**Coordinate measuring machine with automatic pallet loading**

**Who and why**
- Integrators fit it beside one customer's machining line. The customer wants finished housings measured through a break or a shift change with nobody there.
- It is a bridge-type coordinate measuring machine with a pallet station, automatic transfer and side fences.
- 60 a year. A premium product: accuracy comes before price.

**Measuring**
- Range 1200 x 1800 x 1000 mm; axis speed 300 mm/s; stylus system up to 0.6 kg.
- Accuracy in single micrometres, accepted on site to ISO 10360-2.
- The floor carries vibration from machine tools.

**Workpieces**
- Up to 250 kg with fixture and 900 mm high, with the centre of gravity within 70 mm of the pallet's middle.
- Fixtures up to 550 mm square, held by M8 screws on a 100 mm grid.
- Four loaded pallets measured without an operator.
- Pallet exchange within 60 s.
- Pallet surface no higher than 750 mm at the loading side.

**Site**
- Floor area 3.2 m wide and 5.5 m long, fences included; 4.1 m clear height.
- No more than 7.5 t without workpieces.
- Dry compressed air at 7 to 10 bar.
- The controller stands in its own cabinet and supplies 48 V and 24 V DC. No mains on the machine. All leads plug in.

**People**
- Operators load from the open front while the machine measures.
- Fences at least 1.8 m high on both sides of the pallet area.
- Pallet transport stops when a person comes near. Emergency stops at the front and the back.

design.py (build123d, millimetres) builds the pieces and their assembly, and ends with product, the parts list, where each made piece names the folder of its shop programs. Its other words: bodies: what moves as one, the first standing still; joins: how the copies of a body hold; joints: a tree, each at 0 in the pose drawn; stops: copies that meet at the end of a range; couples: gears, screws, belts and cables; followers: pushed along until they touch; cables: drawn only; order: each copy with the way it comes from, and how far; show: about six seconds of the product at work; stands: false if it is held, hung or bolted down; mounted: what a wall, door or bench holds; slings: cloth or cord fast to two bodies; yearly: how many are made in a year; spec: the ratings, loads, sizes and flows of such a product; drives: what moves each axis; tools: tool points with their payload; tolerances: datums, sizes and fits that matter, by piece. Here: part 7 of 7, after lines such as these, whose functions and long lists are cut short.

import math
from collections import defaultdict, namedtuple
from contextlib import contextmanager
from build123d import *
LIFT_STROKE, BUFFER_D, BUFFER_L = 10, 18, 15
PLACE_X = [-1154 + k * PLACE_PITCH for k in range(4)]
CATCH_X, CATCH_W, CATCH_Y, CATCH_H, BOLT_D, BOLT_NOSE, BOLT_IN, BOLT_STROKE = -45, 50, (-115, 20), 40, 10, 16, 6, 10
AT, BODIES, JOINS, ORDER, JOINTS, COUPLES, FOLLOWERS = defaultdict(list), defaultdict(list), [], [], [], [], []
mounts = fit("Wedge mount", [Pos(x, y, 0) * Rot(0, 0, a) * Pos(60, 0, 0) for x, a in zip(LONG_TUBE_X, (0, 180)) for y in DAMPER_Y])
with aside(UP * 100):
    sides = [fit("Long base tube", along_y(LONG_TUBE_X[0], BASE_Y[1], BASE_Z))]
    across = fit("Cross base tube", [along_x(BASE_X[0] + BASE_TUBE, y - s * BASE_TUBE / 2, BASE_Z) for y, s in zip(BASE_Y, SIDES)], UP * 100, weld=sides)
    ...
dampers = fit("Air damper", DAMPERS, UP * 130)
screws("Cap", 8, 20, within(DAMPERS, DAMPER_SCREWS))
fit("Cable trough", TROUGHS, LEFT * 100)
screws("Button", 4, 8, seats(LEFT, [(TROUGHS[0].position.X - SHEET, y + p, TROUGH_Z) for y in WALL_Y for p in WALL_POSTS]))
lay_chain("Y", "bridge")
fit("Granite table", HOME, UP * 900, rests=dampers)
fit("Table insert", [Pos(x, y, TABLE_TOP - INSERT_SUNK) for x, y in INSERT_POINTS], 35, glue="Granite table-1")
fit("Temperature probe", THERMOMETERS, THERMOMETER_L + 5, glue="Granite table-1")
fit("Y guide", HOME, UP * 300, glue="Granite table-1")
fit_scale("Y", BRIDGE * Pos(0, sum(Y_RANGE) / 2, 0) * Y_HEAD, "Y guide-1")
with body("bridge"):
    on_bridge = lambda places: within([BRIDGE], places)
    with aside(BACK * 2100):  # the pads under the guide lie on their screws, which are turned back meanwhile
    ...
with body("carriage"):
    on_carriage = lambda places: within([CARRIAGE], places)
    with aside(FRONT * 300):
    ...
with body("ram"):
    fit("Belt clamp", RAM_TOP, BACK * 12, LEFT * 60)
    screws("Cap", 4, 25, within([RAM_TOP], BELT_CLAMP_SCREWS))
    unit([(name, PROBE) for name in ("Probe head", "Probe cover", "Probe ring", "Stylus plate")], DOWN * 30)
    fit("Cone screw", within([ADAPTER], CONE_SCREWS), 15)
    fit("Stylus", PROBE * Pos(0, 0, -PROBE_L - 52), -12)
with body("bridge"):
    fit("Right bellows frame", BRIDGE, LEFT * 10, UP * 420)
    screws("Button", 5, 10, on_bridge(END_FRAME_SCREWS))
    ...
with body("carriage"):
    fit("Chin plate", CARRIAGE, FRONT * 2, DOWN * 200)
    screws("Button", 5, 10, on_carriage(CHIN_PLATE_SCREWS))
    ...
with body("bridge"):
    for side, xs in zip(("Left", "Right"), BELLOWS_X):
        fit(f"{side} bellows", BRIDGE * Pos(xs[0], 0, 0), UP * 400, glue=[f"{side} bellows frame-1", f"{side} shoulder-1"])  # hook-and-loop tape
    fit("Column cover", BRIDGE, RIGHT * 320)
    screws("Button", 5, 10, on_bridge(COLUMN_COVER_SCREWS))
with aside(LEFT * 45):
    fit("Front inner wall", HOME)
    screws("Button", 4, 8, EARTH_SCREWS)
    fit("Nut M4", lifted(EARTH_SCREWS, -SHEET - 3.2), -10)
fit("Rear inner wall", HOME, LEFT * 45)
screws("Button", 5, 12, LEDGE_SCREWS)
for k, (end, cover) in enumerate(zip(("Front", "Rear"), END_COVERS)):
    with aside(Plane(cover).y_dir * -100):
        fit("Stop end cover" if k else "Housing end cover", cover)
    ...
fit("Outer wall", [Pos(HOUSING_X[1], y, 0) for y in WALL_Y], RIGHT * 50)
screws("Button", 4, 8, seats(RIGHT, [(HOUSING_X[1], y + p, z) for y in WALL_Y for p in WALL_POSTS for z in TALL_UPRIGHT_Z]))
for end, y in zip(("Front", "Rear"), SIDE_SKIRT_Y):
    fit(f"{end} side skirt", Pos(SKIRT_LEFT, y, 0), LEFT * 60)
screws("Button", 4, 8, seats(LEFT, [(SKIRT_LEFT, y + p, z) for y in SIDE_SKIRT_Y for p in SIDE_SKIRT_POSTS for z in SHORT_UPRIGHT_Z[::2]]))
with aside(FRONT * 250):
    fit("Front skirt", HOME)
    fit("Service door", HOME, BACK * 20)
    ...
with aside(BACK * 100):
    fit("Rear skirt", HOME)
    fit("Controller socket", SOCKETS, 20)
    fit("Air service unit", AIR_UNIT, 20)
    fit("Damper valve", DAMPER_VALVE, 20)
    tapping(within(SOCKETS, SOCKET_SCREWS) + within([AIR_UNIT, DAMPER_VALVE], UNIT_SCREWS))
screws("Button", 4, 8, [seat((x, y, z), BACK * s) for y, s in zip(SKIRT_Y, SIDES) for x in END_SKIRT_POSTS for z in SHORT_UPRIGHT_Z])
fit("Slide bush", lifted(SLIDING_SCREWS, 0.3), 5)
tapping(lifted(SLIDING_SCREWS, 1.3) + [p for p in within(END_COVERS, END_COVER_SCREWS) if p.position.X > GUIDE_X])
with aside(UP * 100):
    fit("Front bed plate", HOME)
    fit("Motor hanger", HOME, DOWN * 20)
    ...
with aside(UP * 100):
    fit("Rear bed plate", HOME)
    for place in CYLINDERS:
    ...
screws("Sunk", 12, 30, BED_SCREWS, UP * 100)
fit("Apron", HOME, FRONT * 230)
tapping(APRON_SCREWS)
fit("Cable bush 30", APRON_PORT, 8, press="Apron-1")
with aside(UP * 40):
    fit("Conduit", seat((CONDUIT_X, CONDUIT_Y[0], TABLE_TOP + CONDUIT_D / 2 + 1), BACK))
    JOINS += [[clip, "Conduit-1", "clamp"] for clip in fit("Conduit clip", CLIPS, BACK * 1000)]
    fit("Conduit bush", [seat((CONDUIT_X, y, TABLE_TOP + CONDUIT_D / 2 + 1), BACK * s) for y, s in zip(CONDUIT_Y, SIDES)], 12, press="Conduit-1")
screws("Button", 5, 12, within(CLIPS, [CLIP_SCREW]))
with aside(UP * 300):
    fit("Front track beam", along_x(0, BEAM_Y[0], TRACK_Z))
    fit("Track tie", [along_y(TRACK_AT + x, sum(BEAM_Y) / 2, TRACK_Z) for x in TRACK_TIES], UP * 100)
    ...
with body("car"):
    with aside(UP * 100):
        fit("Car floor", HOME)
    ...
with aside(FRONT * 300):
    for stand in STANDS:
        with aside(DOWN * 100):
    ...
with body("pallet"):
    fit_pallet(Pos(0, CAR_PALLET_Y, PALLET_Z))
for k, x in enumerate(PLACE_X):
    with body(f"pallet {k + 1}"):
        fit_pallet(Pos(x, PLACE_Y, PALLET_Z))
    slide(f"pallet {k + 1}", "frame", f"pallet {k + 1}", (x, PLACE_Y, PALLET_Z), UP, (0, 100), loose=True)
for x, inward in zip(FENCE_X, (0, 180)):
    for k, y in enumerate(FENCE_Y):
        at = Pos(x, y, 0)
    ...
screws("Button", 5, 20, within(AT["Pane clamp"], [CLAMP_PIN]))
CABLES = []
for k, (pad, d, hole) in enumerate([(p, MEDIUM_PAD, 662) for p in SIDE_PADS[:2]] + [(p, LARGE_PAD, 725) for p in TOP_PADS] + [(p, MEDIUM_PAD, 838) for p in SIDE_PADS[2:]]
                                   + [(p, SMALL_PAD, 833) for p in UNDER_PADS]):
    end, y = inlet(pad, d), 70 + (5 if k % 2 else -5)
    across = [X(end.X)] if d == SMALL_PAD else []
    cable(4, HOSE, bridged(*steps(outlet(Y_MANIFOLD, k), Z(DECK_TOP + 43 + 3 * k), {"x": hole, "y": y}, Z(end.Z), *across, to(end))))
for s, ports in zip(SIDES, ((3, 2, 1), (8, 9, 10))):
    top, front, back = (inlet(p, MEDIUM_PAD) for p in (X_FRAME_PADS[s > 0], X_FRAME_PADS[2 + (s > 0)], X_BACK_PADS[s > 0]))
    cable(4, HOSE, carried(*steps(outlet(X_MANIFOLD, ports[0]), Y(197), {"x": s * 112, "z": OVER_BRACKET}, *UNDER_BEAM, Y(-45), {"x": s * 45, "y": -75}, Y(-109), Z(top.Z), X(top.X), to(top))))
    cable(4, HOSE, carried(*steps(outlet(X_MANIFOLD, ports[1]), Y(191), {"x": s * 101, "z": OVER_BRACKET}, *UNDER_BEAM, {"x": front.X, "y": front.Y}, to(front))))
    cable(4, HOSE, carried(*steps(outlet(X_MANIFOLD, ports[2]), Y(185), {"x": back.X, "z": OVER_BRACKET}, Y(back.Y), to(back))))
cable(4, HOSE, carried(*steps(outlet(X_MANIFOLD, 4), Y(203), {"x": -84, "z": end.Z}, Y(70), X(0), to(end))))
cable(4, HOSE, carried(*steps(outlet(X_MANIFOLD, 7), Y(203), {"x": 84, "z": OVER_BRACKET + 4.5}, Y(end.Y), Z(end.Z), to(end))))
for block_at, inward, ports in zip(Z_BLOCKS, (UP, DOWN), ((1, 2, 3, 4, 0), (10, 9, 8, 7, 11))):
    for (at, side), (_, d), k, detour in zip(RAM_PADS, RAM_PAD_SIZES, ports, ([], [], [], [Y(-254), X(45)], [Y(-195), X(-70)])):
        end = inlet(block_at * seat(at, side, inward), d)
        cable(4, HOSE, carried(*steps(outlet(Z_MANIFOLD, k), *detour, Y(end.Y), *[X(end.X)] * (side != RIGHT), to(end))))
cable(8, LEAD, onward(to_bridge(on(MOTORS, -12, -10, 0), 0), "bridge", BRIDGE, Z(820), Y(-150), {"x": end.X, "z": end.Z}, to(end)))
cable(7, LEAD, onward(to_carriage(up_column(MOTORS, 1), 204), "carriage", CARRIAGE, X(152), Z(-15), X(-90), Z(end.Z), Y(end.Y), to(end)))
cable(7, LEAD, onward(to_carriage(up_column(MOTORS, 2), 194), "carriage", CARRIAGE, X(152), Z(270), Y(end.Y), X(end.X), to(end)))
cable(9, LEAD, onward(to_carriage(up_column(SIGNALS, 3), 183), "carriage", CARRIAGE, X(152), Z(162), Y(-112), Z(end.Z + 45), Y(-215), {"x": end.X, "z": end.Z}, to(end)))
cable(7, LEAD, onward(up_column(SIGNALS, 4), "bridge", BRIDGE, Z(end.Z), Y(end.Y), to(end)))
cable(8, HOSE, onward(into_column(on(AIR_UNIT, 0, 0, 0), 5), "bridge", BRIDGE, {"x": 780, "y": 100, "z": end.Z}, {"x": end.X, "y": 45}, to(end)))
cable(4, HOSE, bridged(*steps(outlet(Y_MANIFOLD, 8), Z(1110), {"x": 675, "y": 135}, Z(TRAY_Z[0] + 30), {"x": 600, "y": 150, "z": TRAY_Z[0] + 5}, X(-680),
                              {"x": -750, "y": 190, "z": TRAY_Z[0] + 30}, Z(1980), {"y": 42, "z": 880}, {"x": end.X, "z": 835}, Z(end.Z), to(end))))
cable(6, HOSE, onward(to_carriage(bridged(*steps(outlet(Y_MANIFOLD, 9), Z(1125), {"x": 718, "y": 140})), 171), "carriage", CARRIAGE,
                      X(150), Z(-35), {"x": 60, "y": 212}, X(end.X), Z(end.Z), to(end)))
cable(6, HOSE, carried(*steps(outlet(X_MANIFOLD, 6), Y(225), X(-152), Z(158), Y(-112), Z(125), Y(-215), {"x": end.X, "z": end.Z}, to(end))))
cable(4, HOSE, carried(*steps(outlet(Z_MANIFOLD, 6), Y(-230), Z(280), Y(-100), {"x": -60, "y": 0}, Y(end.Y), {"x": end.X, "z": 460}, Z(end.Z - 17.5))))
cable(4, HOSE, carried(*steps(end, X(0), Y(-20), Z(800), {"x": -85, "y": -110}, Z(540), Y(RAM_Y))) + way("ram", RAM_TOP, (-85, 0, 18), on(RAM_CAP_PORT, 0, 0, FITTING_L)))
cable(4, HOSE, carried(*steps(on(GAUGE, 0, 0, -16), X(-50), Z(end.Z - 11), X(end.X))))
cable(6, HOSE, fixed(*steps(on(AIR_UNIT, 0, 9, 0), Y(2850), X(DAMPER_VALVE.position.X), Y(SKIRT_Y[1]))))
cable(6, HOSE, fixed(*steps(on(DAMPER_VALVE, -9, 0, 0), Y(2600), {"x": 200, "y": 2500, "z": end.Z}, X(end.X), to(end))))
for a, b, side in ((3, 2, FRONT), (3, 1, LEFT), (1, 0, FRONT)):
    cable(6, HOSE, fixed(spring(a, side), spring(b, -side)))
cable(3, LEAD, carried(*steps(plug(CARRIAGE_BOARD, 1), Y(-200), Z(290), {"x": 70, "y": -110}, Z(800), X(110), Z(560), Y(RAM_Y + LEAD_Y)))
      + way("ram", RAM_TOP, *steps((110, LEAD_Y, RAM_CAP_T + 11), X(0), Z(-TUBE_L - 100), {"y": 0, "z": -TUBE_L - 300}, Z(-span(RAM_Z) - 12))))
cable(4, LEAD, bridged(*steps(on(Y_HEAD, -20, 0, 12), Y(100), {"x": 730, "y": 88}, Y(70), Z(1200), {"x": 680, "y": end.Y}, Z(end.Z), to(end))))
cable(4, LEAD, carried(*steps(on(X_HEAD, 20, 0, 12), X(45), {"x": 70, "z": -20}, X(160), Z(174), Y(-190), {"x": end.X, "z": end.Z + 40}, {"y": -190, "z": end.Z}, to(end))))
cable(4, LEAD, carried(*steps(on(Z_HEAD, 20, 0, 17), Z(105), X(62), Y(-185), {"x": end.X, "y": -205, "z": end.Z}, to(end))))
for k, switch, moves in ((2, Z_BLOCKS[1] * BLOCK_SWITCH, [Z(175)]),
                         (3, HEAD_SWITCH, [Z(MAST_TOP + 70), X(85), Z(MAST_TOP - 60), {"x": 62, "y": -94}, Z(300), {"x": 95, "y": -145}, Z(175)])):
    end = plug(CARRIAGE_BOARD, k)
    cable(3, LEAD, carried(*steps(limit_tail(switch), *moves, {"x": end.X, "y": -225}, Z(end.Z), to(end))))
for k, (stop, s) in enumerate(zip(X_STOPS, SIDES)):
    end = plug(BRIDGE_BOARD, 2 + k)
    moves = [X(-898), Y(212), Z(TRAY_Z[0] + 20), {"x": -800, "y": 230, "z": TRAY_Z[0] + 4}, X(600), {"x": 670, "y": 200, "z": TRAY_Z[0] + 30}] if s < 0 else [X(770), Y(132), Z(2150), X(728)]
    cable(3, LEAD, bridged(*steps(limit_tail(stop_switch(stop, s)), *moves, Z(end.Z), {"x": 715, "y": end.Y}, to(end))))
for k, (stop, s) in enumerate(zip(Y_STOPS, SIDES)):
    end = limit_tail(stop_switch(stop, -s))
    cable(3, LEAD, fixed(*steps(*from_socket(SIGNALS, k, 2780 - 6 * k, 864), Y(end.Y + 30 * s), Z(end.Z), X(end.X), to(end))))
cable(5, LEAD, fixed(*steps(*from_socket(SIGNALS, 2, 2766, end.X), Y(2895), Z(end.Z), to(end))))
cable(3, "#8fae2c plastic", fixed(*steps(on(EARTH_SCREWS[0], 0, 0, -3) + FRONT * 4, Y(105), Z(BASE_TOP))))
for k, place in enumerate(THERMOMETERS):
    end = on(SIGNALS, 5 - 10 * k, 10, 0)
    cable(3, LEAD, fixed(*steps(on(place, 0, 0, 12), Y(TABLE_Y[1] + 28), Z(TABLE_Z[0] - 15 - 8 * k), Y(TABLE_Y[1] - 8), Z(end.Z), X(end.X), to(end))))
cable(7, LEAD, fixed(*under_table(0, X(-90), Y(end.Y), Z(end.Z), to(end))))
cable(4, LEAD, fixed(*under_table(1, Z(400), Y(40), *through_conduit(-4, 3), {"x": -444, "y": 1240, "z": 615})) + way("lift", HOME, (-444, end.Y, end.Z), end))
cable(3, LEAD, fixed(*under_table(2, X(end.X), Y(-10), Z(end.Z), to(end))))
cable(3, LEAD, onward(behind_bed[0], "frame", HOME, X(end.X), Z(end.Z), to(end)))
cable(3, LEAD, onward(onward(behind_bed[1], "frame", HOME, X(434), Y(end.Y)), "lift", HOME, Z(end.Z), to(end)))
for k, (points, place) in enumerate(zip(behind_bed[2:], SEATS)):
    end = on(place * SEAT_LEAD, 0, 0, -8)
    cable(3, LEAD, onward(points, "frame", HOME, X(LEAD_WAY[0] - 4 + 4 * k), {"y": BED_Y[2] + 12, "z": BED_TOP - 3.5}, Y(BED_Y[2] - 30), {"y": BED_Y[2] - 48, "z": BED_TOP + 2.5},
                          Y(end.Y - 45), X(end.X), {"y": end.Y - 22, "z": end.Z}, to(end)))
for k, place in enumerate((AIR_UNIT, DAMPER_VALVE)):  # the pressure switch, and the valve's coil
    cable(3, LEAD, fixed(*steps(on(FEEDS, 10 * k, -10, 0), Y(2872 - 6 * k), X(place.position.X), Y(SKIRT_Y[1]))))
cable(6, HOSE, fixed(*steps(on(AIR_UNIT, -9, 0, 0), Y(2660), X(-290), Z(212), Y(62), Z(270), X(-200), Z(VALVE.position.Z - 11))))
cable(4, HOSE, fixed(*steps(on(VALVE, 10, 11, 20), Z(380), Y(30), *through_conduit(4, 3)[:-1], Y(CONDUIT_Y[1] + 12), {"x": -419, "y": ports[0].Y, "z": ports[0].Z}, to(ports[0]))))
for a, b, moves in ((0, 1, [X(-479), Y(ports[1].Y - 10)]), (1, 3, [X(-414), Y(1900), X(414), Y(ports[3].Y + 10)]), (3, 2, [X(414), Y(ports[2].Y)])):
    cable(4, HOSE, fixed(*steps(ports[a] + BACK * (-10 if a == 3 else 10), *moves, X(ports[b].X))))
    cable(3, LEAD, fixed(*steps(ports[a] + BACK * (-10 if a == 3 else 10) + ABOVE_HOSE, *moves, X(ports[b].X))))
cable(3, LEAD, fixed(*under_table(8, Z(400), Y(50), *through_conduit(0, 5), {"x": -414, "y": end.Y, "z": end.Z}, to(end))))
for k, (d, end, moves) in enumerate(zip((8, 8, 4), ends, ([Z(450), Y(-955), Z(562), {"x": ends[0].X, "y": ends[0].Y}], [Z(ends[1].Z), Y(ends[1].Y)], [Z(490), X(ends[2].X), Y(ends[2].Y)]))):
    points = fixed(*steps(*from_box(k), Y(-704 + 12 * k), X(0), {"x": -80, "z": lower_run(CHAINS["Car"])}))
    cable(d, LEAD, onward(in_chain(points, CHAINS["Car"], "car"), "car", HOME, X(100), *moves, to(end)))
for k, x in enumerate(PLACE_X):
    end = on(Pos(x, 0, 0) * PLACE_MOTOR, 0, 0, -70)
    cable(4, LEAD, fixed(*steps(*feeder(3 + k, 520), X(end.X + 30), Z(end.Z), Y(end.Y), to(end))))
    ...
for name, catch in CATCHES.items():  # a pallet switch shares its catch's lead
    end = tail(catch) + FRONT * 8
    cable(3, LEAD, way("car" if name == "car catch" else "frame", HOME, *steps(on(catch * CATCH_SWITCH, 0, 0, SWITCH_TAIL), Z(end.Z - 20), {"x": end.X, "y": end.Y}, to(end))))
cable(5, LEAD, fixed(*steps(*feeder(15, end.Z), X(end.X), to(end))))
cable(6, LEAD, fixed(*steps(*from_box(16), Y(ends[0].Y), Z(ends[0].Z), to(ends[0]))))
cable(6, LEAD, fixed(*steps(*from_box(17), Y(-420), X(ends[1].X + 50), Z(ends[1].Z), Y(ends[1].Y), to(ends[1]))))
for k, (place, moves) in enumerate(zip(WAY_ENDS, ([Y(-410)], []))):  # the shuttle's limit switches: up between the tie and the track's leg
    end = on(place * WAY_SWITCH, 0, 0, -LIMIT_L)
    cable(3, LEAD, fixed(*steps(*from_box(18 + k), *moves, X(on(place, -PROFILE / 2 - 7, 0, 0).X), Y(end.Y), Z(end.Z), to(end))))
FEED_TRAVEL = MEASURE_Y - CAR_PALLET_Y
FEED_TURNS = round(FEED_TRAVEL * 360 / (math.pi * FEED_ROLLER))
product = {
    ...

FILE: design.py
    # Rails, all fused in the controller's cabinet; no mains reaches the machine. X, Y and Z have their amplifiers there, and each gearmotor has its own, on the fieldbus.
    # Either stop button, a limit switch or low air pressure brakes the motors, then opens their contactor and drops the brakes and the catches.
    # A person in a scanner's field stops shuttle and feed in the same way. Buttons, limits and scanners each have their own wires to the safety controller.
    #   48 V 25 A, motor socket (six 16 A poles, 25 signal poles): Y motor (8 mm lead), X motor and Z motor with its 24 V brake (7 mm leads), each with its encoder's pairs
    #   24 V 2 A, signal socket (75 poles): a 20-core trunk to the carriage's board (9 mm: X and Z heads, probe, Z limits) and a 12-core one to the bridge's (7 mm: Y head, X limits);
    #     each head has its own sine, cosine and reference pairs, and 5 V from its board; the Y limits and two Pt100 (3 mm); the rear stop button (5 mm)
    #   48 V 10 A and 24 V 4 A, feed socket (six 16 A poles, 25 signal poles, bus): bed motor (7 mm), lift roller (4 mm); lift valve, damper valve, pressure switch,
    #     the slow-down, end and three seat switches, and the lift cylinders' four in series (3 mm)
    #   48 V 25 A and 24 V 8 A, station socket (two 40 A poles, twelve 10 A poles, bus): shuttle and feed motors (8 mm) and four place motors on the bus; the front stop button (5 mm),
    #     two scanners (6 mm) and the shuttle's two limits (3 mm) on ten of the poles; five catches with their bolt and pallet switches and eight lit buttons (4 mm) on the junction box's node, 18 inputs and 13 outputs
    #   air 6 bar, 130 l/min, service unit: three manifolds with 27 pads, the counterbalance regulator, the damper valve and four air springs, the lift valve and its four cylinders
    "cables": CABLES,
    "order": ORDER,
    "show": [{"move": {"shuttle": PLACE_X[1], "Z": 200}, "seconds": 1}, {"move": {"shuttle": 0, "Y": 700}, "seconds": 1}, {"move": {"car catch": -BOLT_STROKE}, "seconds": 0.1},
             {"move": {"feed": FEED_TRAVEL, "bed roller 1": FEED_TURNS, "lift roller": -FEED_TURNS, "X": 380}, "seconds": 1.6},
             {"move": {"lift": -LIFT_STROKE, "Y": 650, "Z": -530}, "seconds": 0.9}, {"move": {"X": -180}, "seconds": 0.7},
             {"move": {"Y": 250}, "seconds": 0.6}, {"move": {"X": 0, "Y": 0, "Z": 0}, "seconds": 0.8}],
    "stands": False,
    # Brackets and feet are anchored to the floor; the wedge mounts only stand on it, under six tonnes
    "mounted": [f"{name}-{k + 1}" for name in ("Floor bracket", "Levelling foot", "Post foot") for k in range(len(AT[name]))],
    "spec": {"grams": 6800000},
}
